We supply machine builders with ready-made feed drives, which they fit into their own machine tools. We need a rack and pinion linear drive with its reduction gearing, without motor, rails or controller.

1. Volume: 1,500 sets a year.
2. Force: 22 kN peak in both directions, and 4.3 kN rated from a motor giving 12.5 N m.
3. Reduction from motor to pinion: 16:1. At 3,000 rpm the axis must reach at least 45 m/min.
4. Travel: 900 mm on one 1,000 mm length of rack. Lengths must join end to end with no break in the pitch.
5. Accuracy: play from the reduction gearing of no more than 0.015 mm, measured as feed.
6. Fitting: the fitter sets the mesh on the machine, over at least 10 mm, and locks it.
7. Motor: IEC 60072 flange FF130 (spigot 110 mm, four M8 on a 130 mm circle), with a plain 24 x 50 mm shaft. Motors must be exchangeable without opening the gearing.
8. Carriage: eight M12 screws, at 62 mm along and 87 mm across the feed from the pinion's axis, and at 81 and 67 mm, in all four quadrants. The machine's rails carry the 200 kg carriage.
9. Bed: a seat with a shoulder behind it, sixteen M12 screws at 62.5 mm pitch, 13 mm above the seat, and two 18 mm pins 875 mm apart.
10. Room for the riding unit, without motor: 210 mm along the feed, 245 mm across it and 310 mm along the pinion's axis.
11. Mass of the whole set: 40 kg at most.
12. Surroundings: coolant and swarf. Enclosed gearing to IP65 with the motor on, with no oil change. Any wearing part that faces the swarf must be renewable without taking the gears apart.

The designer's answer:

**What the numbers demand**

1. **The pinion's size is nearly fixed.** At 3,000 rpm and 16:1 the pinion turns at 187.5 rpm, so 45 m/min needs at least 240 mm a turn. The rated force sets the other limit: 12.5 N m x 16 = 200 N m must give 4.3 kN after losses. I choose 20 teeth at 13.333 mm pitch: 266.7 mm a turn, a pitch radius of 42.44 mm and 50 m/min. This needs 4,300 x 0.04244 / 200 = 91 % efficiency. With 21 teeth it would need 96 %, too much for the gearing, the rack mesh and the seals.

2. **Peak load.** 22 kN x 42.44 mm = 934 N m at the pinion, and 58 N m at the motor before losses. The rails carry the carriage, so the drive takes only feed and mesh forces.

**Rack and pinion**

3. **Helical teeth, module 4.** A helix of 19.53° stretches the pitch to exactly 1,000/75 mm, so a rack holds 75 whole teeth and matches the bed's sixteen screws. Over 39 mm of width the overlap is 39 x tan 19.53° / 13.33 = 1.04 teeth, so one tooth takes over before the last lets go. Straight teeth would avoid side thrust but lose that overlap. The price at peak is 22 x tan 19.53° = 7.8 kN of thrust, besides 8.5 kN of separating force.

4. **Rack ends follow the teeth.** Each stops halfway through a gap and 0.2 mm short, so a gauge sets the pitch across the joint, not the two end faces.

5. **Hard rack, ground flanks.** The rack is 16MnCr5, case-hardened all round so that it grows evenly, then ground on four sides and every flank. The pinion is the same steel, hobbed to size and case-hardened. Its flanks aren't ground, so quench distortion stays in them.

**Getting 16:1 into a narrow body**

6. **Two planetary stages of 4:1.** One stage of 16:1 inside a 108 mm ring gear needs a sun of 108/15 = 7.2 mm. At 58 N m that is about 800 MPa of shear in a solid shaft. Two stages with 24-tooth suns and planets and 72-tooth rings give 4 x 4.

7. **Four planets at the output, three at the input.** At peak each output pin carries 934 / (4 x 0.036) = 6.5 kN, against 26 kN static for its 18 x 24 x 20 needle cage. Each first-stage pin carries 2.6 kN, against 10 kN.

8. **Straight, nitrided gears.** The ring gears are broached, which suits the volume, and a plain broach, pulled without turning, cuts straight inner teeth. All wheels of both stages are cut to size and nitrided. A quench would move the flanks by 0.02 to 0.04 mm, while the output stage has only 0.008 mm of play to give. Suns and planets are 31CrMoV9, rings 42CrMo4. The softer core costs endurance at peak force.

9. **Where the play goes.** The output stage gives 0.008 / 18 / 4 rad at the pinion, the first stage 0.02 / 15 / 16 rad. Together that is 0.000194 rad, or 0.0083 mm of feed. The first stage gets the looser teeth because its play is divided by four again. Needle clearance adds to it: 0.01 mm in each planet would add 0.01 x 42.44 x (1/36 + 1/30/4) = 0.015 mm, all that the brief allows. So pins and needles are sorted to each planet's bore until 0.004 mm at most is left, which adds 0.0061 and costs measuring time. Needles graded to 0.002 mm count twice, so less can't be relied on. With 0.04 mm in the first stage's teeth the whole would still be 0.018, so they are matched to 0.02. Teeth so close touch on both sides once sun and planet stand 0.01 / 2 / tan 20° = 0.014 mm too near, and the bearing flange's pilot lets the sun lie 0.015 mm off. The same holds for the first ring gear in its own pilot. The planets therefore centre ring gear and sun before ring gear and flange are screwed tight.

**Holding an overhung pinion**

10. **Two taper roller bearings, 85 x 120 x 23, back to back.** This spreads their effective centres to about 52 mm. The mesh lies about 50 mm ahead of the front one, which therefore sees 4.3 x 102/52 = 8.4 kN from the rated feed. The life estimate is about 23,000 h at rated force and speed, still to be tested.

11. **Pinion pressed and welded into a hollow shaft.** A splined pinion could be changed, but it would put another spline in the load path, with its own fit to hold free of play. A one-piece shaft would need an open bore for the broach, and would leave no thread for the central screw. The seam is 74 mm across and 7.5 mm deep. One M16 tie screw at 80 kN puts 80,000 / 1,567 mm² = 51 MPa of compression on it. At peak the feed force bends it with 22 x 28.5 = 627 N m, and separating force and thrust with 8.5 x 28.5 + 7.8 x 42.44 = 573 N m at right angles. Together that is 849 N m / 23,700 mm³ = 36 MPa, and thrust adds 5 MPa, so the seam stays closed. The torque adds 934 N m / 47,400 mm³ = 20 MPa of shear, against a yield point of over 250 MPa. The price is that a worn pinion can't be renewed without taking the gearbox apart.

12. **The same screw sets the preload.** It draws carrier, rear cone, shim, front cone and shaft together. A shim ground for each gearbox leaves 0.05 mm of preload.

**Housing, seals and machine faces**

13. **Output housing in ductile iron, sand-cast.** Cut from solid it would start as a block of about 26 kg. Its flange has eight slots, 13.5 x 26 mm, across the feed: a 12 mm screw has 14 mm of travel.

14. **The output ring gear is part of the wall.** It sits between the two housings in pilots. Eight M8 hold the joint: 8 x 16 kN x 0.12 x 70 mm = 1,075 N m, against 934. This takes 13.9 kN in each screw, so the least grip after tightening and settling has yet to be calculated. Two dowels back them up. They are tight in the output housing only, so the planets can centre the ring gear within its pilots.

15. **A removable nose ring carries the output seal.** The seal runs on 100 mm and the pinion is 94.5 mm over its tips, so ring and seal come off over the pinion once the unit is off the rack.

16. **Motor side.** A slit hub and clamp ring grip the plain shaft. The M8 clamp screw, at 25 N m, should hold over 100 N m, an estimate to be tested. It is reached through a plug in the adapter's side. Input housing, bearing flange and adapter are aluminium, turned or milled, to save mass.

**Making**

- Rack: sawn bar, ground, drilled, pocketed, teeth roughed, hardened, finish-ground.
- Shaft, carriers, hub and rings: turned. Both carriers' pin holes are fine-bored within a position of 0.018 mm, so that the planets share load. That is too coarse for the close fits: teeth and needles leave each output pin 0.008 / 2 + 0.004 = 0.008 mm, and each first-stage pin 0.02 / 2 + 0.004 = 0.014 mm. Before release the position must come down to 0.008 mm, which costs boring and measuring time; the model still has 0.018.
- Planets and suns: turned, hobbed, nitrided. Planet pins: 100Cr6, hardened, ground and, like the needles, sorted to each planet's bore. Thrust washers: stamped.
- Bought: rolling bearings, needle cages, seals, O-rings, circlips, dowels, plugs and screws.
- The set has no cables or hoses. Motor and grease lines belong to the machine.

**Assembly and service**

1. Press the pinion into the shaft, weld, wash and test the seam. Add the cap.
2. Press the cups into the housing, gauge the gap between the loose cones and grind the shim. Put front cone and shim on the shaft, insert it, press on the rear cone.
3. Fill the output carrier with planets, press it into the shaft's spline, tighten the tie screw.
4. Fit nose ring and seal, dowels and output ring gear.
5. Fit the input housing with the first ring gear, carrier and planets, and the output sun. Turn the carrier a few times so that the planets centre the first ring gear, then tighten its M4 screws. Add this housing to the unit. Turn the pinion a few times so that the planets centre the output ring gear, then tighten the M8 screws.
6. Fit the bearing flange with hub and sun. Turn the hub a few times so that the planets centre the sun, then tighten the flange's screws. Leak-test, fill with oil, add clamp ring and adapter.
7. On the machine, screw down the rack, slide the unit into mesh and lock it.

**Check against the brief**

- Volume, 1,500 a year: processes chosen for it; not costed.
- Peak 22 kN: static checks met at needles and weld, open at the housing joint until its screws' least grip is known. Rack and pinion teeth still need a strength calculation. The nitrided flanks are the weak spot. They are estimated to carry 17.5 kN without limit, but 22 kN for only about 12 km each way. To be tested. The buyer must say how far the axis runs at peak; for more, the output stage needs wider teeth.
- Rated 4.3 kN: to be tested; it needs 91 % efficiency.
- 16:1 and 45 m/min: met, 50 m/min.
- Travel 900 mm, joinable: met, with 50 mm of rack past the pinion's axis at each end of the travel and 75 whole pitches a length. A hardened rack may need straightening before grinding.
- Play 0.015 mm: not shown yet. The sum is 0.0083 from the teeth + 0.0061 from the needles = 0.0144 mm, if both splines are free of play on their flanks; their fits must be worked out. That leaves little to spare, so every set is measured and some must be matched again. Before release, the position of the carriers' pin holes must come down from 0.018 to 0.008 mm, or the planets can bind. Whether the first stage's sun turns freely and the needles run cool enough with such close fits is to be tested.
- Mesh setting 10 mm: met, 14 mm. The lock is by friction; class and torque of the M12 screws must be fixed for peak force.
- Motor and carriage faces: met, with a 110 mm pilot, four M8 on 130 mm, a 24 mm bore and slots at the eight given places. The motor comes off with the gearing closed.
- Bed: seat, screws and pins match. The nose ring passes 14 mm behind the rack, so the shoulder that takes the rack's screws must be thinner than that, which leaves little thread for M12; a thicker one needs a longer pinion hub. Nose ring and flange also reach 7 and 32 mm below the rack's seat, where the bed must clear them. To be agreed with each machine builder.
- Room: met, 188 x 220 x 280 mm of 210 x 245 x 310.
- Mass 40 kg: met by estimate, 35 kg.
- IP65 and oil for life: two lip seals, four O-rings and a closed filling; to be tested. The adapter's joints and its access plug have no seals of their own, so coolant that gets in there is held back by the input seal and the sun's press fit in the hub. That seal's lip faces the oil, so joints and plug must get seals before release; the model has none there. Rack and pinion stay open and need grease from the machine.
- Renewable wearing parts: met for the rack and, with the unit off the machine, for the output seal. Missed for the pinion, which is welded to its shaft. Before release, its toothed part must become a piece that comes off from the front and leaves the preload alone; that joint has still to be worked out for 934 N m and the side forces, and may add length. The model doesn't have this change yet: it still shows the welded pinion.

design.py (build123d, millimetres) builds the pieces and their assembly, and ends with product, the parts list, where each made piece names the folder of its shop programs. Its other words: bodies: what moves as one, the first standing still; joins: how the copies of a body hold; joints: a tree, each at 0 in the pose drawn; couples: gears, screws, belts and cables; order: each copy with the way it comes from, and how far; show: about six seconds of the product at work; stands: false if it is held, hung or bolted down; mounted: what a wall, door or bench holds; hosted: borne by the machine named in part_of; part_of: the larger machine; yearly: how many are made in a year; spec: the ratings, loads, sizes and flows of such a product; tools: tool points with their payload; tolerances: datums, sizes and fits that matter, by piece. Part 1 of 2:

FILE: design.py
"""Rack and pinion linear drive: a 16:1 two-stage planetary gearbox with a slotted flange, a welded helical pinion and a rack.

The rack is screwed to a machine's bed and the gearbox rides on its carriage; motor, rails and controller are the machine's.
Each round piece is built about z, with its front face (toward the pinion) on z = 0.
A half section is a list of corners (diameter, z, edge) from front to back; a groove is (floor diameter, z, width, corner radius if any).
"""

import math
from collections import namedtuple

from build123d import *


Gear = namedtuple("Gear", "module teeth shift helix backlash", defaults=(0, 0, 0))
Thread = namedtuple("Thread", "d pitch clearance head")
M2_5, M3, M4, M6 = Thread(2.5, 0.45, 2.9, 4.5), Thread(3, 0.5, 3.4, 5.5), Thread(4, 0.7, 4.5, 7), Thread(6, 1, 6.6, 10)
M8, M10, M16 = Thread(8, 1.25, 9, 13), Thread(10, 1.5, 11, 16), Thread(16, 2, 17.5, 24)


def radius(size):
    """The edge of a corner that is rounded; a plain number is a chamfer."""
    return -size


def undercut(d, z):
    """A wheel's run-out with round corners, at a shoulder that is loaded or hardened."""
    return d - 2 * UNDERCUT_R, z, RELIEF_W, UNDERCUT_R


def pitch_d(gear):
    return gear.module * gear.teeth / math.cos(math.radians(gear.helix))


def tip_d(gear):
    return pitch_d(gear) + 2 * gear.module * (1 + gear.shift)


# ---------------------------------------------------------------- fits and edges
DEBURR, BREAK, LEAD = 0.3, 0.5, 1  # chamfers: the rim of a recess, a broken edge, a lead-in
ROOT = radius(0.5)  # turned inside corner
PILOT_PLAY = 0.03  # off a spigot
BEARING_GRIP = 0.015  # on a journal, k6
CUP_GRIP = 0.03  # off the seat of a main bearing's cup, N7
NEEDLE_PLAY = 0.004  # left in a planet's bore, the needles' outer raceway, once pin and needles are sorted to it
PIN_GRIP = 0.03  # off the hole for a planet pin, S7: the pin is the needles' raceway and keeps its size
PIN_POSITION = 0.018  # of the holes for the planet pins, to the carrier's axis, so that the planets share the load; must come down to 0.008 before release, or they can bind
SHRINK = 0.06  # on a press fit that centres a gear, steel in steel
MIXED_GRIP = 0.09  # on a press fit of steel and aluminium
END_PLAY = 0.1  # beside a ball bearing's outer ring, so that the cover seats on its own face
RAMP_L, RAMP_D = 2.5, 2  # leads a seal's lip up on its track
RELIEF_W, RELIEF_DEPTH, UNDERCUT_R = 2, 0.6, 0.5  # wheel run-out at a ground shoulder; depth on the diameter
CORD, CORD_GROOVE_W, CORD_GROOVE_DEPTH = 2, 2.7, 1.5  # ISO 3601 O-rings, squeezed by a quarter
DRILL_POINT, TAP_ROOM = 140, 3  # degrees; pitches drilled past a blind thread

# ---------------------------------------------------------------- rack
PRESSURE_ANGLE, ROOT_BLEND = 20, 0.38  # DIN 867; the fillet at a tooth's root, in modules
RACK_MODULE, RACK_TEETH = 4, 75
RACK_L, RACK_W, RACK_H = 1000, 39, 39
RACK_PITCH = RACK_L / RACK_TEETH
RACK_HELIX = math.degrees(math.acos(math.pi * RACK_MODULE / RACK_PITCH))  # 19 deg 31' 42", right hand
RACK_SKEW = RACK_W / 2 * math.tan(math.radians(RACK_HELIX))  # the ends follow the teeth, so that racks butt
RACK_JOINT = 0.4  # air between two racks, so that a gauge sets their pitch
RACK_PITCH_LINE = RACK_H - RACK_MODULE
RACK_HOLES, RACK_HOLE_PITCH, RACK_HOLE_Z = 16, 62.5, 13
RACK_HOLE_D = 14  # for the machine's M12 screws
RACK_POCKET_L, RACK_POCKET_W, RACK_POCKET_DEPTH = 26, 20, 13  # oblong counterbores
RACK_POCKET_R = 0.5  # round their floors, for the quench
RACK_PIN_D = 18
RACK_PIN_X = (RACK_HOLES / 2 - 1) * RACK_HOLE_PITCH  # between the last two screws
RACK_LINE_GAP, RACK_LINE_DEPTH = 16, 0.4  # two vee grooves along the face
RACK_FRONT_CHAMFER, RACK_BACK_CHAMFER = 0.6, 2  # the back one clears the corner of the bed's shoulder
STROKE = 900

# ---------------------------------------------------------------- pinion and cap
PINION = Gear(RACK_MODULE, 20, shift=0.2, helix=-RACK_HELIX, backlash=0.02)  # the play that the fitter sets in the flange's slots
PINION_BOSS_D, PINION_BOSS_L, PINION_W = 58, 5, 42
PINION_HUB_D, PINION_SEAM_Z = 74, 54  # a square butt seam, 7 behind the teeth and 4 ahead of the shaft's flange
SPIGOT_D, SPIGOT_L, SPIGOT_VENT = 58, 22, 0.3  # pressed into the shaft; a flat lets the air out from under the weld
WELD_RELIEF = (SPIGOT_D - 2, PINION_SEAM_Z, 3, UNDERCUT_R)  # the weld's root runs out here, and leaves no unfused face
PINION_L = PINION_SEAM_Z + SPIGOT_L
TIE_SCREW_L, TIE_TAP_DEPTH = 70, 27  # one M16 draws carrier, cones, shim, shaft and pinion together
CAP_D, CAP_H = 52, 4
CAP_TOP, CAP_WALL = 1.5, 1.5
PINION_OUTSIDE = [(PINION_BOSS_D, 0, LEAD), (PINION_BOSS_D, PINION_BOSS_L, radius(3)), (tip_d(PINION), PINION_BOSS_L, BREAK),
                  (tip_d(PINION), PINION_BOSS_L + PINION_W, 2), (PINION_HUB_D, PINION_BOSS_L + PINION_W, radius(1)), (PINION_HUB_D, PINION_SEAM_Z),
                  (SPIGOT_D + SHRINK, PINION_SEAM_Z), (SPIGOT_D + SHRINK, PINION_L, LEAD)]
PINION_INSIDE = [(CAP_D, 0, BREAK), (CAP_D, CAP_H, ROOT), (0, CAP_H), (0, PINION_L)]
CAP_OUTSIDE = [(CAP_D + MIXED_GRIP, 0, BREAK), (CAP_D + MIXED_GRIP, CAP_H, LEAD)]
CAP_INSIDE = [(0, 0), (0, CAP_TOP), (CAP_D - 2 * CAP_WALL, CAP_TOP, ROOT), (CAP_D - 2 * CAP_WALL, CAP_H)]

# ---------------------------------------------------------------- bought bearings, seals, rings and plugs
Bearing = namedtuple("Bearing", "bore od width roller count")
MAIN = Bearing(85, 120, 23, 8.2, 32)  # ISO 355 taper roller bearing 32917
MAIN_CUP_W, MAIN_LEAN = 18, 11.4
CARRIER_BALL = Bearing(40, 68, 9, 6, 15)  # 16008
HUB_BALL = Bearing(30, 47, 9, 4.8, 14)  # 61906
OUTPUT_NEEDLE = Bearing(18, 24, 20, 3, 13)  # DIN 5405 needle cage K18x24x20: 26 kN static, against 6.5 kN at peak force
FIRST_NEEDLE = Bearing(12, 18, 12, 3, 10)  # K12x18x12: 10 kN static, against 2.6 kN
Seal = namedtuple("Seal", "shaft od width dust_lip")
OUTPUT_SEAL, INPUT_SEAL = Seal(100, 130, 12, True), Seal(32, 52, 7, False)  # DIN 3760; the bore circlip passes over the small one's track
Circlip = namedtuple("Circlip", "thick groove slot lug width hole gap")
CARRIER_CLIP = Circlip(1.75, 37.5, 1.85, 6, 4.4, 2.5, 5.6)  # DIN 471 40 x 1.75
HUB_CLIP = Circlip(1.5, 28.6, 1.6, 5, 3.5, 2, 4.2)  # DIN 471 30 x 1.5
BORE_CLIP = Circlip(1.75, 49.5, 1.85, 6.4, 4.4, 2.5, 7.3)  # DIN 472 47 x 1.75
Plug = namedtuple("Plug", "d pitch length collar thick socket socket_depth")
ACCESS_PLUG = Plug(24, 1.5, 14, 29, 4, 10, 7.5)
OIL_PLUG = Plug(10, 1, 8, 14, 3, 5, 5)  # DIN 908
OIL_RING_D, OIL_RING_T = 13.5, 1  # DIN 7603

# ---------------------------------------------------------------- planetary stages
SUN_TEETH, PLANET_TEETH = 24, 24
RING_TEETH = SUN_TEETH + 2 * PLANET_TEETH
RING_FLANK = 1.05  # modules past the pitch circle; from there a ring gear's root is one arc of 0.41 module
STAGE_RATIO = 1 + RING_TEETH / SUN_TEETH
WASHER_T, WASHER_PLAY, PLANET_END_PLAY = 1, 0.2, 0.2
WASHER_RECESS, RECESS_PLAY = 0.6, 0.8  # each washer lies in a face of its planet, and shuts the needles in
PIN_SEAT, PIN_LEAD_D, PIN_LEAD_L, PIN_VENT_D = 8, 1.2, 2, 6  # a planet pin stops on a vented floor, so deep in the front cheek; its lead-in
# The backlash comes off each finished tooth, in sets that are measured and matched: 0.7 arcmin in all at the pinion, 0.008 of feed.
# The first stage has the looser teeth: there it counts a quarter. Its rigid sun is centred by the planets before the bearing flange is screwed tight.
Stage = namedtuple("Stage", "module backlash planets face needle washer_d window_w window_r window_floor back_cheek")
OUTPUT = Stage(1.5, 0.002, 4, 24, OUTPUT_NEEDLE, 28, 45, 5.5, 14, 6)
FIRST = Stage(1.25, 0.005, 3, 15, FIRST_NEEDLE, 22, 37, 4.5, 8, 5)


def sun_of(stage):
    return Gear(stage.module, SUN_TEETH, backlash=stage.backlash)


def planet_of(stage):
    return Gear(stage.module, PLANET_TEETH, backlash=stage.backlash)


def ring_of(stage):
    return Gear(stage.module, RING_TEETH, backlash=-stage.backlash)  # its gaps are the teeth of this wheel


def orbit(stage):
    return stage.module * (SUN_TEETH + PLANET_TEETH) / 2


def planet_w(stage):
    return stage.face - 2 * (WASHER_T - WASHER_RECESS) - PLANET_END_PLAY


def sun_w(stage):
    return stage.face - WASHER_T / 2


def ring_bore(stage):
    return stage.module * (RING_TEETH - 2)


def planet_section(stage):
    tip, width, bore, recess = tip_d(planet_of(stage)), planet_w(stage), stage.needle.od + NEEDLE_PLAY, stage.washer_d + RECESS_PLAY
    mouth = [(recess, 0), (recess, WASHER_RECESS), (bore, WASHER_RECESS, 0.3)]
    return [(tip, 0, LEAD), (tip, width, LEAD)], [*mouth, *[(d, width - z, *edge) for d, z, *edge in reversed(mouth)]]


def sun_section(stage, width, shank, grooves):
    """shank: its corners, with z from the back of the teeth."""
    tip, shank = tip_d(sun_of(stage)), [(d, width + z, *edge) for d, z, *edge in shank]
    return [(tip, 0, BREAK), (tip, width, 0.3), *shank], [(0, 0), (0, shank[-1][1])], [undercut(d, width + z) for d, z in grooves]


def pin_l(stage):
    return PIN_SEAT + stage.face + stage.back_cheek


def pin_section(stage):
    d, length = stage.needle.bore, pin_l(stage)
    return [(d - PIN_LEAD_D, 0), (d, PIN_LEAD_L), (d, length, BREAK)], [(0, 0), (0, length)]


def pin_hole(stage):
    return stage.needle.bore - PIN_GRIP


# ---------------------------------------------------------------- nose ring
NOSE_D, NOSE_RING_T, NOSE_CHAMFER, NOSE_BORE = 170, 4, 3, 101.5
NOSE_SCREWS, NOSE_SCREW_CIRCLE, NOSE_SINK_D, NOSE_SINK_DEPTH = 8, 156, 5, 2.7
NOSE_SCREW_L, NOSE_TAP_DEPTH = 8, 8
NOSE_PILOT_D, NOSE_PLAY, NOSE_RING_L, NOSE_LIP, NOSE_CORD_Z = 142, 0.12, 14, 1.7, 8
NOSE_OUTSIDE = [(NOSE_D, 0, NOSE_CHAMFER), (NOSE_D, NOSE_RING_T, 0.3), (NOSE_PILOT_D - NOSE_PLAY, NOSE_RING_T, ROOT), (NOSE_PILOT_D - NOSE_PLAY, NOSE_RING_L, BREAK)]
NOSE_INSIDE = [(NOSE_BORE, 0, BREAK), (NOSE_BORE, NOSE_LIP), (OUTPUT_SEAL.od, NOSE_LIP, ROOT), (OUTPUT_SEAL.od, NOSE_RING_L, LEAD)]
NOSE_GROOVES = [(NOSE_PILOT_D - 2 * CORD_GROOVE_DEPTH, NOSE_CORD_Z, CORD_GROOVE_W)]

# ---------------------------------------------------------------- output housing
NOSE_L, NOSE_FILLET = 45, 5
FLANGE_W, FLANGE_H, FLANGE_T = 188, 220, 15
FLANGE_CROWN_R, FLANGE_CORNER_R, FLANGE_CHAMFER = 650, 34, 0.8
FLAT_W, FLAT_H, FLAT_RUN_OUT_R = 186, 84, 10.5  # a guide flat in each side
SLOT_W, SLOT_L = 13.5, 26  # for the machine's M12 screws: the gearbox slides into mesh and is locked there
SLOTS = [(62, 87), (81, 67)]
SETTING_HOLE = (42.5, 93)  # M10, for the setting tool
BARREL_D, BARREL_L = 164, 29
BARREL_FILLET = 3
FLANGE_BACK = NOSE_L + FLANGE_T
HOUSING_L = FLANGE_BACK + BARREL_L
RIB_Z, RIB_W, RIB_BORE = 34, 10, 112  # between the two cups
CUP_SEAT_D, CUP_SEAT_L, RING_PILOT_D = MAIN.od - CUP_GRIP, 20, 124
NOSE_PILOT_DEPTH = NOSE_RING_L - NOSE_RING_T + 0.5
CASE_SCREWS, CASE_SCREW_CIRCLE, CASE_SCREW_START = 8, 140, 22.5
CASE_SCREW_L, CASE_TAP_DEPTH = 70, 17
CASE_DOWEL_D, CASE_DOWEL_L, CASE_DOWEL_DEPTH = 8, 30, 8  # the screws hold 1100 N m by friction, against 934 at peak; two dowels back them up
CASE_DOWEL_SLIP, CASE_DOWEL_POSITION = 8.1, 0.04  # tight in the output housing only: ring gear and input housing slip over them and centre on the pilots
CASE_DOWEL_ANGLES = (135, 270)  # uneven, so that the housings go on one way only
HOUSING_NOSE = [(NOSE_D, 0, 0.3), (NOSE_D, NOSE_L, radius(NOSE_FILLET))]
HOUSING_BARREL = [(BARREL_D, FLANGE_BACK, radius(BARREL_FILLET)), (BARREL_D, HOUSING_L, 0.3)]
HOUSING_INSIDE = [(NOSE_PILOT_D, 0, LEAD), (NOSE_PILOT_D, NOSE_PILOT_DEPTH, ROOT), (CUP_SEAT_D, NOSE_PILOT_DEPTH, LEAD), (CUP_SEAT_D, RIB_Z), (RIB_BORE, RIB_Z, BREAK),
                  (RIB_BORE, RIB_Z + RIB_W, BREAK), (CUP_SEAT_D, RIB_Z + RIB_W), (CUP_SEAT_D, RIB_Z + RIB_W + CUP_SEAT_L, LEAD),
                  (RING_PILOT_D, RIB_Z + RIB_W + CUP_SEAT_L, ROOT), (RING_PILOT_D, HOUSING_L, LEAD)]
HOUSING_GROOVES = [(MAIN.od + RELIEF_DEPTH, RIB_Z - RELIEF_W, RELIEF_W), (MAIN.od + RELIEF_DEPTH, RIB_Z + RIB_W, RELIEF_W)]

# ---------------------------------------------------------------- output shaft and shim
WELD_NECK_L, TRACK_L = 4, 16  # the neck keeps the beam clear of the flange, whose rim is the seal's track
INDEX_D, INDEX_R = 4, 45  # one index hole in the flange
INDEX_DEPTH = 6
SHAFT_SPLINE = Gear(1.5, 36)  # involute teeth, topped, without play on the flanks
SHAFT_SPLINE_D, SHAFT_SPLINE_BORE, SHAFT_SPLINE_GRIP, SHAFT_SPLINE_L = 56, 52, 0.04, 20  # tight on its tips, which centre the carrier
STUB_L, STUB_NECK_D, STUB_NECK_R, SHAFT_END_GAP = 48, 49, 2, 0.5  # the neck lets the hob run out; the carrier bears on the rear cone, not on the shaft
JOURNAL_Z = WELD_NECK_L + TRACK_L
STACK_END = JOURNAL_Z + 2 * MAIN.width + RIB_W
SHAFT_L = STACK_END - SHAFT_END_GAP
SHAFT_SPLINE_Z = STACK_END - STUB_L
SHAFT_OUTSIDE = [(PINION_HUB_D, 0), (PINION_HUB_D, WELD_NECK_L, radius(1.5)), (OUTPUT_SEAL.shaft - RAMP_D, WELD_NECK_L), (OUTPUT_SEAL.shaft, WELD_NECK_L + RAMP_L),
                 (OUTPUT_SEAL.shaft, JOURNAL_Z, BREAK), (MAIN.bore + BEARING_GRIP, JOURNAL_Z), (MAIN.bore + BEARING_GRIP, SHAFT_L, LEAD)]
SHAFT_INSIDE = [(SPIGOT_D, 0, BREAK), (SPIGOT_D, SPIGOT_L + 1), (SPIGOT_D - 1, SPIGOT_L + 1.5), (SPIGOT_D - 1, SHAFT_SPLINE_Z - 2.5), (SHAFT_SPLINE_BORE, SHAFT_SPLINE_Z),
                (SHAFT_SPLINE_BORE, SHAFT_SPLINE_Z + SHAFT_SPLINE_L), (SPIGOT_D - 1, SHAFT_SPLINE_Z + SHAFT_SPLINE_L + 2.5), (SPIGOT_D - 1, SHAFT_L, LEAD)]
SHAFT_GROOVES = [undercut(MAIN.bore, JOURNAL_Z)]
SHIM_D, SHIM_BORE, PRELOAD = 94, 85.2, 0.05  # the main bearings' preload once all is pressed and tight
CONE_SWELL, SPLINE_SWELL, TIE_SET = 4, 1.2, 0.022  # end play that the cones' fit and the spline's take up, for each mm of grip, and that the tie screw takes up
TAKE_UP = CONE_SWELL * BEARING_GRIP + SPLINE_SWELL * SHAFT_SPLINE_GRIP + TIE_SET
SHIM_L = RIB_W + TAKE_UP - PRELOAD  # ground for each gearbox, from the gap between its loose cones and its measured grips
SHIM_OUTSIDE = [(SHIM_D, 0, 0.3), (SHIM_D, SHIM_L, 0.3)]
SHIM_INSIDE = [(SHIM_BORE, 0, BREAK), (SHIM_BORE, SHIM_L, BREAK)]

# ---------------------------------------------------------------- output carrier
CAGE_D, CAGE_FRONT = 102, 10
WINDOW_Z = STUB_L + CAGE_FRONT
CARRIER_L = WINDOW_Z + OUTPUT.face + OUTPUT.back_cheek
CARRIER_BORE, CARRIER_FLOOR_Z = 42, WINDOW_Z - 1  # its floor keeps the sun in its spline
TIE_SINK_D, TIE_SEAT_Z = 26, CARRIER_FLOOR_Z - M16.d - 1
CARRIER_OUTSIDE = [(SHAFT_SPLINE_D + SHAFT_SPLINE_GRIP, 0, LEAD), (SHAFT_SPLINE_D + SHAFT_SPLINE_GRIP, SHAFT_SPLINE_L), (STUB_NECK_D, SHAFT_SPLINE_L, radius(STUB_NECK_R)),
                   (STUB_NECK_D, STUB_L, radius(STUB_NECK_R)), (CAGE_D, STUB_L, BREAK), (CAGE_D, CARRIER_L, LEAD)]
CARRIER_INSIDE = [(M16.clearance, 0), (M16.clearance, TIE_SEAT_Z), (TIE_SINK_D, TIE_SEAT_Z, ROOT), (TIE_SINK_D, CARRIER_FLOOR_Z, BREAK),
                  (CARRIER_BORE, CARRIER_FLOOR_Z, ROOT), (CARRIER_BORE, CARRIER_L, BREAK)]

# ---------------------------------------------------------------- output ring gear, the blue band
BAND_W = 18
RING_FRONT, RING_BACK, RING_RELIEF_D, RING_CORD_FROM_END = 12, 8, 114, 2  # spigots
RING_L = RING_FRONT + BAND_W + RING_BACK
RING_SPIGOT_D = RING_PILOT_D - PILOT_PLAY
RING_OUTSIDE = [(RING_SPIGOT_D, 0, BREAK), (RING_SPIGOT_D, RING_FRONT), (BARREL_D, RING_FRONT, 0.3),
                (BARREL_D, RING_FRONT + BAND_W, 0.3), (RING_SPIGOT_D, RING_FRONT + BAND_W), (RING_SPIGOT_D, RING_L, BREAK)]
RING_INSIDE = [(ring_bore(OUTPUT), 0, BREAK), (ring_bore(OUTPUT), OUTPUT.face, BREAK), (RING_RELIEF_D, OUTPUT.face, ROOT), (RING_RELIEF_D, RING_L, BREAK)]
RING_CORD_Z = (RING_CORD_FROM_END, RING_L - RING_CORD_FROM_END - CORD_GROOVE_W)
RING_GROOVES = [*[(RING_PILOT_D - 2 * CORD_GROOVE_DEPTH, z, CORD_GROOVE_W) for z in RING_CORD_Z],
                *[(RING_PILOT_D - RELIEF_DEPTH, z, RELIEF_W) for z in (RING_FRONT - RELIEF_W, RING_FRONT + BAND_W)]]

# ---------------------------------------------------------------- first carrier, suns and first ring gear
SPLINE_D, SPLINE_L = 37, 9.5  # the output sun's own teeth, topped, drive it from the first carrier
FIRST_CARRIER_GAP = OUTPUT.back_cheek + 1  # behind the output stage
FIRST_SHANK_D, FIRST_SHANK_GRIP, FIRST_SHANK_L = 18, 0.04, 24  # this land enters the hub first, centres the sun and keeps the oil in
KNURL_D, KNURL_GRIP, KNURL_L = 19, 0.1, 8  # then a hard straight knurl cuts its own seat, at any angle
FIRST_SUN_W = sun_w(FIRST) + 1
OUTPUT_SUN = sun_section(OUTPUT, sun_w(OUTPUT) + FIRST_CARRIER_GAP, [(SPLINE_D + SHRINK, 0), (SPLINE_D + SHRINK, SPLINE_L, LEAD)], [(SPLINE_D, 0)])
FIRST_SUN = sun_section(FIRST, FIRST_SUN_W, [(KNURL_D + KNURL_GRIP, 0), (KNURL_D + KNURL_GRIP, KNURL_L - BREAK), (FIRST_SHANK_D + FIRST_SHANK_GRIP, KNURL_L),
                                             (FIRST_SHANK_D + FIRST_SHANK_GRIP, FIRST_SHANK_L, LEAD)], [(KNURL_D, 0), (FIRST_SHANK_D, KNURL_L)])
FIRST_CAGE_D, FIRST_WINDOW_Z = 85, 10
FIRST_SHOULDER_D, FIRST_SHOULDER_L, FIRST_BORE, FIRST_END = 45, 3, 34, 5.5
FIRST_CAGE_L = FIRST_WINDOW_Z + FIRST.face + FIRST.back_cheek
FIRST_JOURNAL_Z = FIRST_CAGE_L + FIRST_SHOULDER_L
FIRST_CARRIER_L = FIRST_JOURNAL_Z + CARRIER_BALL.width + FIRST_END
FIRST_CARRIER_OUTSIDE = [(FIRST_CAGE_D, 0, BREAK), (FIRST_CAGE_D, FIRST_CAGE_L, BREAK), (FIRST_SHOULDER_D, FIRST_CAGE_L, ROOT), (FIRST_SHOULDER_D, FIRST_JOURNAL_Z, 0.3),
                         (CARRIER_BALL.bore + BEARING_GRIP, FIRST_JOURNAL_Z), (CARRIER_BALL.bore + BEARING_GRIP, FIRST_CARRIER_L, BREAK)]
FIRST_CARRIER_INSIDE = [(FIRST_BORE, 0, BREAK), (FIRST_BORE, FIRST_CARRIER_L, BREAK)]
FIRST_CARRIER_GROOVES = [(CARRIER_BALL.bore - RELIEF_DEPTH, FIRST_JOURNAL_Z, RELIEF_W), (CARRIER_CLIP.groove, FIRST_JOURNAL_Z + CARRIER_BALL.width, CARRIER_CLIP.slot)]
FIRST_RING_D, FIRST_RING_CIRCLE = 116, 105  # it slides into its pilot and over two dowels; six screws hold 260 N m by friction, against 176 at peak
FIRST_DOWELS, FIRST_DOWEL_D, FIRST_DOWEL_L, FIRST_DOWEL_DEPTH, FIRST_DOWEL_PLAY = 2, 4, 20, 11.5, 0.05
RING_SCREWS, RING_SCREW_L, RING_TAP_DEPTH = 6, 25, 12
FIRST_RING_OUTSIDE = [(FIRST_RING_D - PILOT_PLAY, 0, BREAK), (FIRST_RING_D - PILOT_PLAY, FIRST.face, LEAD)]
FIRST_RING_INSIDE = [(ring_bore(FIRST), 0, BREAK), (ring_bore(FIRST), FIRST.face, BREAK)]

# ---------------------------------------------------------------- input housing
INPUT_L, INPUT_STRAIGHT, INPUT_BACK_D = 48, 6, 152
POCKET_W, POCKET_DEPTH = 20, 11  # open pockets for the heads of the housing screws
INPUT_PILOT_L, FIRST_SEAT_Z, INPUT_ROOM_D, INPUT_LIP_Z, INPUT_LIP_D, INPUT_BEARING_Z = 13, 26, 90, 32, 62, 34
COVER_PILOT_D, COVER_PILOT_DEPTH = 84, 5.5
COVER_SCREWS, COVER_SCREW_CIRCLE, COVER_SCREW_START, COVER_SCREW_L, COVER_TAP_DEPTH = 4, 104, 45, 20, 13
OIL_Z, OIL_SEAT_X, OIL_SEAT_D, OIL_TAP_DEPTH, OIL_WAY_D = 11, 77, 16, 9.5, 3  # filler in the far side
COVER_CORD_D = 92  # the middle of the O-ring's groove in the back face
INPUT_OUTSIDE = [(BARREL_D, 0, 0.3), (BARREL_D, INPUT_STRAIGHT, radius(30)), (INPUT_BACK_D, INPUT_L, BREAK)]
INPUT_INSIDE = [(RING_PILOT_D, 0, LEAD), (RING_PILOT_D, INPUT_PILOT_L, ROOT), (FIRST_RING_D, INPUT_PILOT_L, LEAD), (FIRST_RING_D, FIRST_SEAT_Z, ROOT),
                (INPUT_ROOM_D, FIRST_SEAT_Z, BREAK), (INPUT_ROOM_D, INPUT_LIP_Z, ROOT), (INPUT_LIP_D, INPUT_LIP_Z, 0.3), (INPUT_LIP_D, INPUT_BEARING_Z - END_PLAY, 0.3),
                (CARRIER_BALL.od, INPUT_BEARING_Z - END_PLAY, ROOT), (CARRIER_BALL.od, INPUT_L - COVER_PILOT_DEPTH, BREAK), (COVER_PILOT_D, INPUT_L - COVER_PILOT_DEPTH, ROOT),
                (COVER_PILOT_D, INPUT_L, BREAK)]

# ---------------------------------------------------------------- bearing flange
COVER_D, COVER_RIM, COVER_T, NECK_D = 142, 9, 16, 122
COVER_SPIGOT_L, COVER_L, COVER_BOSS_D, ADAPTER_PILOT_D, ADAPTER_PILOT_L = 5, 40, 68, 72, 6
COVER_ROOM_D, COVER_LIP_Z, COVER_LIP_D, HUB_BEARING_Z = 60, 8.5, 42, 10
SINK_D, COVER_SINK_DEPTH = 11, 7  # M6 counterbores
ADAPTER_SCREWS, ADAPTER_SCREW_CIRCLE, ADAPTER_SCREW_L, ADAPTER_TAP_DEPTH = 4, 94, 40, 10.5
COVER_BACK = COVER_SPIGOT_L + COVER_T
INPUT_SEAL_Z = COVER_L - INPUT_SEAL.width - 0.5
COVER_OUTSIDE = [(COVER_PILOT_D - PILOT_PLAY, 0, BREAK), (COVER_PILOT_D - PILOT_PLAY, COVER_SPIGOT_L, ROOT), (COVER_D, COVER_SPIGOT_L, BREAK),
                 (COVER_D, COVER_SPIGOT_L + COVER_RIM, BREAK), (NECK_D, COVER_SPIGOT_L + COVER_RIM, radius(1)), (NECK_D, COVER_BACK, BREAK),
                 (ADAPTER_PILOT_D - PILOT_PLAY, COVER_BACK, ROOT), (ADAPTER_PILOT_D - PILOT_PLAY, COVER_BACK + ADAPTER_PILOT_L, BREAK),
                 (COVER_BOSS_D, COVER_BACK + ADAPTER_PILOT_L, ROOT), (COVER_BOSS_D, COVER_L, LEAD)]
COVER_INSIDE = [(COVER_ROOM_D, 0, 0.3), (COVER_ROOM_D, COVER_LIP_Z, ROOT), (COVER_LIP_D, COVER_LIP_Z, 0.3), (COVER_LIP_D, HUB_BEARING_Z, 0.3), (HUB_BALL.od, HUB_BEARING_Z, ROOT),
                (HUB_BALL.od, INPUT_SEAL_Z, BREAK), (INPUT_SEAL.od, INPUT_SEAL_Z, ROOT), (INPUT_SEAL.od, COVER_L, LEAD)]
COVER_GROOVES = [(BORE_CLIP.groove, HUB_BEARING_Z + 2 * HUB_BALL.width, BORE_CLIP.slot)]

# ---------------------------------------------------------------- input hub and clamp ring
MOTOR_SHAFT_D, HUB_BORE_DEPTH = 24, 43  # for a plain motor shaft 24 k6 x 50, IEC 60072
HUB_BORE = MOTOR_SHAFT_D + 0.03  # F7
HUB_NOSE_D, HUB_NOSE_L, HUB_JOURNAL_Z, HUB_TRACK_L, HUB_SLEEVE_D, HUB_SLEEVE_L = 29, 21, 26, 13, 28, 17
HUB_SLIT_W, HUB_SLIT_L = 1, 16
HUB_TRACK_Z = HUB_JOURNAL_Z + 2 * HUB_BALL.width
HUB_SLEEVE_Z = HUB_TRACK_Z + HUB_TRACK_L
HUB_L = HUB_SLEEVE_Z + HUB_SLEEVE_L
HUB_OUTSIDE = [(HUB_NOSE_D, 0, BREAK), (HUB_NOSE_D, HUB_NOSE_L - 2), (HUB_BALL.bore + BEARING_GRIP, HUB_NOSE_L), (HUB_BALL.bore + BEARING_GRIP, HUB_TRACK_Z),
               (INPUT_SEAL.shaft, HUB_TRACK_Z, 0.3), (INPUT_SEAL.shaft, HUB_SLEEVE_Z - RAMP_L), (INPUT_SEAL.shaft - RAMP_D, HUB_SLEEVE_Z),
               (HUB_SLEEVE_D - PILOT_PLAY, HUB_SLEEVE_Z, ROOT), (HUB_SLEEVE_D - PILOT_PLAY, HUB_L, BREAK)]
HUB_INSIDE = [(KNURL_D, 0, BREAK), (KNURL_D, KNURL_L + 0.5), (FIRST_SHANK_D, KNURL_L + 1.5), (FIRST_SHANK_D, HUB_L - HUB_BORE_DEPTH),
              (HUB_BORE, HUB_L - HUB_BORE_DEPTH, ROOT), (HUB_BORE, HUB_L, BREAK)]
HUB_GROOVES = [(HUB_CLIP.groove, HUB_JOURNAL_Z - HUB_CLIP.slot, HUB_CLIP.slot), undercut(HUB_BALL.bore, HUB_TRACK_Z - RELIEF_W)]
CLAMP_D, CLAMP_W, CLAMP_SLIT, CLAMP_SEAT_X, CLAMP_SINK_D = 66, 16, 2, 13, 13.5
CLAMP_OFFSET, CLAMP_HOLE_D, CLAMP_SCREW_L = 20, 8.4, 30
KEEPER_Z, KEEPER_SEAT_X, KEEPER_SINK_D, KEEPER_L = 5, 28.5, 6, 16  # its tip stands in a hole of the sleeve, off centre: the loose ring stays on, one way round
BALANCE_D, BALANCE_CIRCLE, BALANCE_ANGLES = 9, 47, (-99, -43)  # holes that balance pockets, slit and screws
CLAMP_OUTSIDE = [(CLAMP_D, 0, LEAD), (CLAMP_D, CLAMP_W, LEAD)]
CLAMP_INSIDE = [(HUB_SLEEVE_D, 0, BREAK), (HUB_SLEEVE_D, CLAMP_W, BREAK)]

# ---------------------------------------------------------------- motor adapter
ADAPTER_SQUARE, ADAPTER_CORNER_D, ADAPTER_T = 125, 165, 40
NECK_L, ADAPTER_BEVEL = 6, 2
ACCESS_OFFSET, ACCESS_SEAT_D = 19, 30  # the clamp screw and its key pass through the plug's hole
ADAPTER_L = NECK_L + ADAPTER_T
MOTOR_PILOT_D, MOTOR_PILOT_DEPTH, MOTOR_SCREWS, MOTOR_CIRCLE, MOTOR_TAP_DEPTH = 110, 4, 4, 130, 16  # IEC 60072 flange FF130
MOTOR_PILOT_BORE = MOTOR_PILOT_D + PILOT_PLAY  # G7, for a spigot j6
ADAPTER_SEAT_Z, ACCESS_TAP_DEPTH = 31, 20

# ---------------------------------------------------------------- stations along the axis, from the rack's front face
AXIS_Z = FLANGE_H / 2
RACK_Z = AXIS_Z - pitch_d(PINION) / 2 - PINION.shift * PINION.module - RACK_PITCH_LINE
Y_PINION = -6
Y_SHAFT = Y_PINION + PINION_SEAM_Z
Y_CARRIER = Y_SHAFT + SHAFT_SPLINE_Z + SHIM_L - RIB_W
Y_RIB = Y_SHAFT + JOURNAL_Z + MAIN.width
Y_HOUSING = Y_RIB - RIB_Z
Y_NOSE = Y_HOUSING - NOSE_RING_T
Y_BAND = Y_HOUSING + HOUSING_L
Y_OUTPUT_STAGE = Y_CARRIER + WINDOW_Z
Y_INPUT = Y_BAND + BAND_W
Y_FIRST_STAGE = Y_INPUT + FIRST_SEAT_Z - FIRST.face
Y_FIRST_CARRIER = Y_FIRST_STAGE - FIRST_WINDOW_Z
Y_CARRIER_BALL = Y_INPUT + INPUT_BEARING_Z
Y_COVER = Y_INPUT + INPUT_L - COVER_SPIGOT_L
Y_HUB_BALL = Y_COVER + HUB_BEARING_Z
Y_HUB = Y_HUB_BALL - HUB_JOURNAL_Z
Y_CLAMP = Y_HUB + HUB_SLEEVE_Z
Y_ADAPTER = Y_COVER + COVER_BACK
ACCESS_Z = Y_CLAMP + CLAMP_W / 2 - Y_ADAPTER


# ================================================================ shared sketches and features
def polar(r, degrees):
    return r * math.cos(math.radians(degrees)), r * math.sin(math.radians(degrees))


def bolt_circle(d, count, start=0):
    return [polar(d / 2, start + 360 * k / count) for k in range(count)]


def four_corners(*spots):
    return [(sx * x, sy * y) for x, y in spots for sx, sy in ((1, 1), (-1, 1), (-1, -1), (1, -1))]


def half_section(outside, inside, grooves=()):
    """The sketch of a turned piece, with its chamfers, radii and grooves."""
    corners = [*outside, *reversed(inside)]
    with BuildSketch(Plane.XZ) as section:
        Polygon(*[(d / 2, z) for d, z, *_ in corners], align=None)
        for d, z, edge in (c for c in corners if len(c) == 3):
            corner = section.vertices().sort_by_distance((d / 2, z, 0))[0]
            chamfer(corner, edge) if edge > 0 else fillet(corner, -edge)
        for floor, z, width, *rounded in grooves:
            inner = min(abs(c[0] - floor) for c in inside) < min(abs(c[0] - floor) for c in outside)
            with Locations((floor / 2, z)):
                (RectangleRounded if rounded else Rectangle)(2, width, *rounded, align=(Align.MAX if inner else Align.MIN, Align.MIN), mode=Mode.SUBTRACT)
    return section.sketch


def flank(gear, addendum, dedendum, steps=4):
    """An involute from root to tip, as (radius, degrees from the middle of the tooth)."""
    r, normal = pitch_d(gear) / 2, math.radians(PRESSURE_ANGLE)
    across = math.atan(math.tan(normal) / math.cos(math.radians(gear.helix)))
    base = r * math.cos(across)
    half = (math.pi / 2 + 2 * gear.shift * math.tan(normal)) / gear.teeth - gear.backlash / (2 * r) + math.tan(across) - across
    root, tip = r + gear.module * (gear.shift - dedendum), r + gear.module * (gear.shift + addendum)
    first, last = (math.sqrt((max(x, base) / base) ** 2 - 1) for x in (root, tip))
    rolls = [math.sqrt(first**2 + (last**2 - first**2) * k / steps) for k in range(steps + 1)]
    return root, [(base * math.hypot(1, t), math.degrees(half - t + math.atan(t))) for t in rolls]


def crest(gear, addendum, steps=2):
    """One arc that runs on from the flanks of a tooth and rounds it off, as points (x, y) from -y to +y."""
    r, half = flank(gear, addendum, 1)[1][-1]
    x, y = polar(r, half)
    lean = math.acos(pitch_d(gear) / 2 * math.cos(math.radians(PRESSURE_ANGLE)) / r) - math.radians(half)
    size, sweep = y / math.cos(lean), math.pi / 2 - lean
    turns = [sweep * (2 * k / steps - 1) for k in range(steps + 1)]
    return [(x + size * (math.cos(t) - math.sin(lean)), size * math.sin(t)) for t in turns]


def topped(gear, d):
    """The addendum, in modules, of a spline that is a wheel turned down to that diameter."""
    return (d - pitch_d(gear)) / 2 / gear.module


def gear_outline(gear, addendum=1.1, dedendum=1.25, rounded=False):
    """All teeth of a wheel, one of them on +x; they stand a little past the blank, whose turned rim gives the tips."""
    root, side = flank(gear, addendum, dedendum)
    step, foot, (tip, land) = 360 / gear.teeth, side[0][1], side[-1]
    toe = foot + math.degrees(ROOT_BLEND * gear.module / root) if side[0][0] > root else foot
    with BuildLine() as tooth:
        for way in (-1, 1):
            points = [polar(r, way * a) for r, a in side]
            if gear.teeth < RING_TEETH:
                Spline(*points)
            else:  # so large a wheel's involute is one arc within 3 microns
                ThreePointArc(points[0], points[2], points[-1])
            if toe > foot:
                Bezier(points[0], polar(root, way * foot), polar(root, way * toe), weights=[1, 0.55, 1])
        ThreePointArc(*(crest(gear, addendum) if rounded else (polar(tip, -land), (tip, 0), polar(tip, land))))
        ThreePointArc(polar(root, toe), polar(root, step / 2), polar(root, step - toe))
    outline = Face(Wire([edge.rotate(Axis.Z, k * step) for k in range(gear.teeth) for edge in tooth.edges()]))
    return outline if outline.normal_at().Z > 0 else -outline


def ring_gaps(stage):
    """What the broach takes out of a ring gear; it leaves a tooth on +x."""
    return gear_outline(ring_of(stage), RING_FLANK, dedendum=1.1, rounded=True).rotate(Axis.Z, 180 / RING_TEETH)


def drilled(d, depth, thread=0, thread_depth=0):
    """A blind hole down from z = 0, with the drill's point and, if tapped, its thread."""
    point = d / 2 / math.tan(math.radians(DRILL_POINT / 2))
    mouth = [(thread / 2, 0), (thread / 2, -thread_depth), (d / 2, -thread_depth)] if thread else [(d / 2, 0)]
    with BuildPart() as hole:
        with BuildSketch(Plane.XZ):
            Polygon((0, 0), *mouth, (d / 2, -depth), (0, -depth - point), align=None)
        revolve(axis=Axis.Z)
    return hole.part


def tap_drill(thread):
    """DIN 336."""
    return round(thread.d - thread.pitch, 1 if thread.d > 3 else 2)


def tapped(thread, depth):
    return drilled(tap_drill(thread), depth + TAP_ROOM * thread.pitch, thread.d, depth)


def pin_bore(stage):
    """A planet pin's hole down from z = 0: lead-in, seat, floor and vent."""
    d, floor = pin_hole(stage), -pin_l(stage)
    with BuildPart() as hole:
        with BuildSketch(Plane.XZ):
            Polygon((0, 0), (d / 2 + BREAK, 0), (d / 2, -BREAK), (d / 2, floor), (PIN_VENT_D / 2, floor), (PIN_VENT_D / 2, floor - PIN_SEAT / 2), (0, floor - PIN_SEAT / 2), align=None)
        revolve(axis=Axis.Z)
    return hole.part


def rim_of(recess, piece, blank):
    """The edges where the recess just cut meets the skin of the blank."""
    skins = [Compound(shape.faces()) for shape in (recess, blank)]
    return [edge for edge in piece.edges(Select.LAST) if all(skin.distance_to(edge @ 0.5) < 0.001 for skin in skins)]


def back_face(z):
    return Plane.XY.offset(z)


FRONT_FACE = Plane((0, 0, 0), x_dir=(1, 0, 0), z_dir=(0, 0, -1))
CASE_SCREW_SPOTS = bolt_circle(CASE_SCREW_CIRCLE, CASE_SCREWS, CASE_SCREW_START)
NOSE_SCREW_SPOTS = bolt_circle(NOSE_SCREW_CIRCLE, NOSE_SCREWS)
COVER_SCREW_SPOTS = bolt_circle(COVER_SCREW_CIRCLE, COVER_SCREWS, COVER_SCREW_START)
ADAPTER_SCREW_SPOTS = bolt_circle(ADAPTER_SCREW_CIRCLE, ADAPTER_SCREWS)
CASE_DOWEL_SPOTS = [polar(CASE_SCREW_CIRCLE / 2, angle) for angle in CASE_DOWEL_ANGLES]
FIRST_DOWEL_SPOTS = bolt_circle(FIRST_RING_CIRCLE, FIRST_DOWELS, 90)
RING_SCREW_SPOTS = bolt_circle(FIRST_RING_CIRCLE, RING_SCREWS)
BALANCE_SPOTS = [polar(BALANCE_CIRCLE / 2, angle) for angle in BALANCE_ANGLES]
INDEX_SPOT = (0, -INDEX_R)
MOTOR_SCREW_SPOTS = bolt_circle(MOTOR_CIRCLE, MOTOR_SCREWS, 45)


def planet_angles(stage):
    return [360 * k / stage.planets for k in range(stage.planets)]


def planet_spots(stage):
    return bolt_circle(2 * orbit(stage), stage.planets)


def window_sketch(stage, z):
    """The window for the planet on +x, on the plane of its floor."""
    with BuildSketch(Plane.YZ.offset(stage.window_floor)) as window:
        with Locations((0, z + stage.face / 2)):
            RectangleRounded(stage.window_w, stage.face, stage.window_r)
    return window.sketch


def flange_outline():
    with BuildSketch() as outline:
        Rectangle(FLANGE_W, 2 * FLANGE_H)
        for side in (-1, 1):
            with Locations((0, side * (FLANGE_H / 2 - FLANGE_CROWN_R))):
                Circle(FLANGE_CROWN_R, mode=Mode.INTERSECT)
        fillet(outline.vertices(), FLANGE_CORNER_R)
        with GridLocations(FLAT_W + 3 * FLAT_RUN_OUT_R, 0, 2, 1):
            RectangleRounded(3 * FLAT_RUN_OUT_R, FLAT_H + 2 * FLAT_RUN_OUT_R, FLAT_RUN_OUT_R, mode=Mode.SUBTRACT)
    return outline.sketch


def adapter_outline():
    with BuildSketch() as outline:
        Rectangle(ADAPTER_SQUARE, ADAPTER_SQUARE)
        Circle(ADAPTER_CORNER_D / 2, mode=Mode.INTERSECT)
    return outline.sketch


# ================================================================ made pieces
def make_rack():
    """Along x, its back on z = 0, the teeth up, the counterbored face toward -y."""
    slope, step, end = math.tan(math.radians(PRESSURE_ANGLE)), math.pi * RACK_MODULE, (RACK_L - RACK_JOINT) / 2
    floor, over = -1.25 * RACK_MODULE, 1.1 * RACK_MODULE
    face = Plane.XZ.offset(RACK_W / 2)
    across_teeth = Plane((0, 0, RACK_PITCH_LINE), x_dir=(*polar(1, -RACK_HELIX), 0), z_dir=(*polar(1, -RACK_HELIX - 90), 0))
    with BuildSketch() as gap:
        Polygon(*[(side * (step / 4 + slope * z), z) for side, z in ((-1, floor), (1, floor), (1, over), (-1, over))], align=None)
        fillet(gap.vertices().group_by(Axis.Y)[0], ROOT_BLEND * RACK_MODULE)
    with BuildPart() as pocket:
        with BuildSketch():
            SlotOverall(RACK_POCKET_L, RACK_POCKET_W)
        extrude(amount=-RACK_POCKET_DEPTH)
        fillet(pocket.edges().group_by(Axis.Z)[0], RACK_POCKET_R)
    with BuildPart() as rack:
        with BuildSketch():
            Polygon((-end - RACK_SKEW, -RACK_W / 2), (end - RACK_SKEW, -RACK_W / 2), (end + RACK_SKEW, RACK_W / 2), (-end + RACK_SKEW, RACK_W / 2), align=None)
        extrude(amount=RACK_H)
        for side, size in ((0, RACK_FRONT_CHAMFER), (-1, RACK_BACK_CHAMFER)):
            chamfer(rack.edges().filter_by(Axis.X).group_by(Axis.Z)[0].sort_by(Axis.Y)[side], size)
        with BuildSketch(across_teeth):  # each end is half a gap
            with GridLocations(step, 0, RACK_TEETH + 1, 1):
                add(gap.sketch)
        extrude(amount=RACK_L / 4, both=True, mode=Mode.SUBTRACT)
        with Locations(face), Locations((0, RACK_HOLE_Z)):
            with GridLocations(RACK_HOLE_PITCH, 0, RACK_HOLES, 1):
                add(pocket.part, mode=Mode.SUBTRACT)
                Hole(RACK_HOLE_D / 2)
            with GridLocations(2 * RACK_PIN_X, 0, 2, 1):
                Hole(RACK_PIN_D / 2)
        with BuildSketch(Plane.YZ):
            with Locations((-RACK_W / 2, RACK_HOLE_Z)), GridLocations(0, RACK_LINE_GAP, 1, 2):
                RegularPolygon(RACK_LINE_DEPTH, 4)
        extrude(amount=RACK_L, both=True, mode=Mode.SUBTRACT)
    return rack.part


def pinion_twist(length):
    """Degrees that a tooth winds over that length."""
    return math.degrees(length * math.tan(math.radians(PINION.helix)) / (pitch_d(PINION) / 2))


def make_pinion():
    """A tooth lies on +x at the front of the teeth."""
    with BuildPart() as pinion:
        revolve(half_section(PINION_OUTSIDE, PINION_INSIDE, [WELD_RELIEF]), axis=Axis.Z)
        start = Pos(0, 0, -1) * Rot(0, 0, pinion_twist(-1 - PINION_BOSS_L)) * gear_outline(PINION)
        add(Solid.extrude_linear_with_rotation(start, (0, 0, 0), (0, 0, PINION_L + 2), pinion_twist(PINION_L + 2)), mode=Mode.INTERSECT)
        with Locations((SPIGOT_D / 2 - SPIGOT_VENT, 0, PINION_SEAM_Z + 1)):
            Box(1, SPIGOT_D, SPIGOT_L, align=(Align.MIN, Align.CENTER, Align.MIN), mode=Mode.SUBTRACT)
        with Locations(back_face(PINION_L)):
            add(tapped(M16, TIE_TAP_DEPTH), mode=Mode.SUBTRACT)
    return pinion.part


def make_pinion_cap():
    with BuildPart() as cap:
        revolve(half_section(CAP_OUTSIDE, CAP_INSIDE), axis=Axis.Z)
    return cap.part


def make_nose_ring():
    with BuildPart() as ring:
        revolve(half_section(NOSE_OUTSIDE, NOSE_INSIDE, NOSE_GROOVES), axis=Axis.Z)
        with Locations(FRONT_FACE), Locations(*NOSE_SCREW_SPOTS):
            CounterBoreHole(M2_5.clearance / 2, NOSE_SINK_D / 2, NOSE_SINK_DEPTH)
    return ring.part


def make_output_housing():
    collar = FLAT_W - 4  # the turned body, inside the flange's outline
    with BuildPart() as housing:
        add(Solid.extrude(Pos(0, 0, NOSE_L) * flange_outline().face(), (0, 0, FLANGE_T)))
        chamfer(housing.edges().group_by(Axis.Z)[0], FLANGE_CHAMFER)
        chamfer(housing.edges().group_by(Axis.Z)[-1], BREAK)
        with Locations(back_face(FLANGE_BACK)):
            Hole(NOSE_PILOT_D / 2)
        revolve(half_section([*HOUSING_NOSE, (collar, NOSE_L), (collar, FLANGE_BACK), *HOUSING_BARREL], HOUSING_INSIDE, HOUSING_GROOVES), axis=Axis.Z)
        with BuildSketch(back_face(NOSE_L)):
            with Locations(*four_corners(*SLOTS)):
                SlotOverall(SLOT_L, SLOT_W, rotation=90)
            with Locations(*four_corners(SETTING_HOLE)):
                Circle(M10.d / 2)
        extrude(amount=FLANGE_T, mode=Mode.SUBTRACT)
        mouths = housing.edges(Select.LAST).group_by(Axis.Z)
        chamfer(mouths[0] + mouths[-1], BREAK)
        with Locations(FRONT_FACE), Locations(*NOSE_SCREW_SPOTS):
            add(tapped(M2_5, NOSE_TAP_DEPTH), mode=Mode.SUBTRACT)
        with Locations(back_face(HOUSING_L)):
            with Locations(*CASE_SCREW_SPOTS):
                add(tapped(M8, CASE_TAP_DEPTH), mode=Mode.SUBTRACT)
            with Locations(*CASE_DOWEL_SPOTS):
                add(drilled(CASE_DOWEL_D, CASE_DOWEL_DEPTH), mode=Mode.SUBTRACT)
    return housing.part

def make_output_shaft():
    with BuildPart() as shaft:
        revolve(half_section(SHAFT_OUTSIDE, SHAFT_INSIDE, SHAFT_GROOVES), axis=Axis.Z)
        with Locations(INDEX_SPOT), Locations(FRONT_FACE.offset(-WELD_NECK_L)):
            add(drilled(INDEX_D, INDEX_DEPTH), mode=Mode.SUBTRACT)
        extrude(gear_outline(SHAFT_SPLINE, topped(SHAFT_SPLINE, SHAFT_SPLINE_D), dedendum=0.8), amount=SHAFT_L, clean=False, mode=Mode.SUBTRACT)
    return shaft.part


def make_preload_shim():
    with BuildPart() as shim:
        revolve(half_section(SHIM_OUTSIDE, SHIM_INSIDE), axis=Axis.Z)
    return shim.part


def make_output_carrier():
    with BuildPart() as carrier:
        revolve(half_section(CARRIER_OUTSIDE, CARRIER_INSIDE), axis=Axis.Z)
        for angle in planet_angles(OUTPUT):
            extrude(Rot(0, 0, angle) * window_sketch(OUTPUT, WINDOW_Z), amount=CAGE_D / 2, mode=Mode.SUBTRACT)
        with Locations(back_face(CARRIER_L)), Locations(*planet_spots(OUTPUT)):
            add(pin_bore(OUTPUT), mode=Mode.SUBTRACT)
        with BuildSketch():  # the gaps of the spline
            Circle(CAGE_D / 2)
            add(gear_outline(SHAFT_SPLINE), mode=Mode.SUBTRACT)
        extrude(amount=SHAFT_SPLINE_L + 1, clean=False, mode=Mode.SUBTRACT)
    return carrier.part


def make_first_carrier():
    with BuildPart() as carrier:
        revolve(half_section(FIRST_CARRIER_OUTSIDE, FIRST_CARRIER_INSIDE, FIRST_CARRIER_GROOVES), axis=Axis.Z)
        for angle in planet_angles(FIRST):
            extrude(Rot(0, 0, angle) * window_sketch(FIRST, FIRST_WINDOW_Z), amount=FIRST_CAGE_D / 2, mode=Mode.SUBTRACT)
        with Locations(back_face(FIRST_CAGE_L)), Locations(*planet_spots(FIRST)):
            add(pin_bore(FIRST), mode=Mode.SUBTRACT)
        extrude(gear_outline(sun_of(OUTPUT), topped(sun_of(OUTPUT), SPLINE_D)), amount=FIRST_WINDOW_Z + 1, clean=False, mode=Mode.SUBTRACT)
    return carrier.part


def make_output_ring_gear():
    with BuildPart() as ring:
        revolve(half_section(RING_OUTSIDE, RING_INSIDE, RING_GROOVES), axis=Axis.Z)
        with Locations(back_face(RING_L)):
            with Locations(*CASE_SCREW_SPOTS):
                Hole(M8.clearance / 2)
            with Locations(*CASE_DOWEL_SPOTS):
                Hole(CASE_DOWEL_SLIP / 2)
        extrude(ring_gaps(OUTPUT), amount=RING_L, clean=False, mode=Mode.SUBTRACT)
    return ring.part


def make_first_ring_gear():
    with BuildPart() as ring:
        revolve(half_section(FIRST_RING_OUTSIDE, FIRST_RING_INSIDE), axis=Axis.Z)
        with Locations(back_face(FIRST.face)):
            with Locations(*FIRST_DOWEL_SPOTS):
                CounterSinkHole((FIRST_DOWEL_D + FIRST_DOWEL_PLAY) / 2, FIRST_DOWEL_D / 2 + BREAK, counter_sink_angle=90)
            with Locations(*RING_SCREW_SPOTS):
                Hole(M4.clearance / 2)
        extrude(ring_gaps(FIRST), amount=FIRST.face, clean=False, mode=Mode.SUBTRACT)
    return ring.part


def spur_wheel(gear, *section):
    with BuildPart() as wheel:
        revolve(half_section(*section), axis=Axis.Z)
        extrude(gear_outline(gear), amount=section[0][-1][1], mode=Mode.INTERSECT)
    return wheel.part


def make_output_planet():
    return spur_wheel(planet_of(OUTPUT), *planet_section(OUTPUT))


def make_first_planet():
    return spur_wheel(planet_of(FIRST), *planet_section(FIRST))


def make_output_sun():
    return spur_wheel(sun_of(OUTPUT), *OUTPUT_SUN)


def make_first_sun():
    return spur_wheel(sun_of(FIRST), *FIRST_SUN)


def make_output_planet_pin():
    with BuildPart() as pin:
        revolve(half_section(*pin_section(OUTPUT)), axis=Axis.Z)
    return pin.part


def make_first_planet_pin():
    with BuildPart() as pin:
        revolve(half_section(*pin_section(FIRST)), axis=Axis.Z)
    return pin.part


def flat_ring(bore, od, thick):
    with BuildPart() as ring:
        with BuildSketch():
            Circle(od / 2)
            Circle(bore / 2, mode=Mode.SUBTRACT)
        extrude(amount=thick)
    return ring.part


def make_output_thrust_washer():
    return flat_ring(OUTPUT_NEEDLE.bore + WASHER_PLAY, OUTPUT.washer_d, WASHER_T)


def make_first_thrust_washer():
    return flat_ring(FIRST_NEEDLE.bore + WASHER_PLAY, FIRST.washer_d, WASHER_T)


def make_input_housing():
    side = Plane((OIL_SEAT_X, 0, OIL_Z), z_dir=(1, 0, 0))
    with BuildPart() as housing:
        blank = revolve(half_section([*INPUT_OUTSIDE[:-1], (INPUT_BACK_D, INPUT_L)], INPUT_INSIDE), axis=Axis.Z)
        with BuildSketch(back_face(INPUT_L)):
            with PolarLocations(CASE_SCREW_CIRCLE / 2 + POCKET_W / 2, CASE_SCREWS, CASE_SCREW_START):
                SlotCenterToCenter(POCKET_W, POCKET_W)
        pockets = extrude(amount=-POCKET_DEPTH, mode=Mode.SUBTRACT)
        chamfer(rim_of(pockets, housing, blank), DEBURR)
        revolve(half_section(INPUT_OUTSIDE, [(0, 0), (0, INPUT_L)]), axis=Axis.Z, mode=Mode.INTERSECT)  # the back rim's chamfer, between the pockets
        with BuildSketch(back_face(INPUT_L)):
            Circle((COVER_CORD_D + CORD_GROOVE_W) / 2)
            Circle((COVER_CORD_D - CORD_GROOVE_W) / 2, mode=Mode.SUBTRACT)
        extrude(amount=-CORD_GROOVE_DEPTH, mode=Mode.SUBTRACT)
        with Locations(back_face(INPUT_L)):
            with Locations(*CASE_SCREW_SPOTS):
                Hole(M8.clearance / 2)
            with Locations(*COVER_SCREW_SPOTS):
                add(tapped(M6, COVER_TAP_DEPTH), mode=Mode.SUBTRACT)
        with Locations(*CASE_DOWEL_SPOTS), Locations(FRONT_FACE):
            add(drilled(CASE_DOWEL_SLIP, CASE_DOWEL_DEPTH), mode=Mode.SUBTRACT)
        with Locations(*FIRST_DOWEL_SPOTS), Locations(FRONT_FACE.offset(-FIRST_SEAT_Z)):
            add(drilled(FIRST_DOWEL_D, FIRST_DOWEL_DEPTH), mode=Mode.SUBTRACT)
        with Locations(*RING_SCREW_SPOTS), Locations(FRONT_FACE.offset(-FIRST_SEAT_Z)):
            add(tapped(M4, RING_TAP_DEPTH), mode=Mode.SUBTRACT)
        with Locations(side):  # oil filler: spot face, thread, passage
            Cylinder(OIL_SEAT_D / 2, OIL_SEAT_D, align=(Align.CENTER, Align.CENTER, Align.MIN), mode=Mode.SUBTRACT)  # the mill breaks its rim; drawn sharp
            add(tapped(OIL_PLUG, OIL_TAP_DEPTH), mode=Mode.SUBTRACT)
            Hole(OIL_WAY_D / 2, OIL_SEAT_X - RING_PILOT_D / 2 + 1)
    return housing.part


def make_bearing_flange():
    with BuildPart() as flange:
        revolve(half_section(COVER_OUTSIDE, COVER_INSIDE, COVER_GROOVES), axis=Axis.Z)
        with Locations(back_face(COVER_BACK)):
            with Locations(*COVER_SCREW_SPOTS):
                CounterBoreHole(M6.clearance / 2, SINK_D / 2, COVER_SINK_DEPTH)
            with Locations(*ADAPTER_SCREW_SPOTS):
                add(tapped(M6, ADAPTER_TAP_DEPTH), mode=Mode.SUBTRACT)
    return flange.part
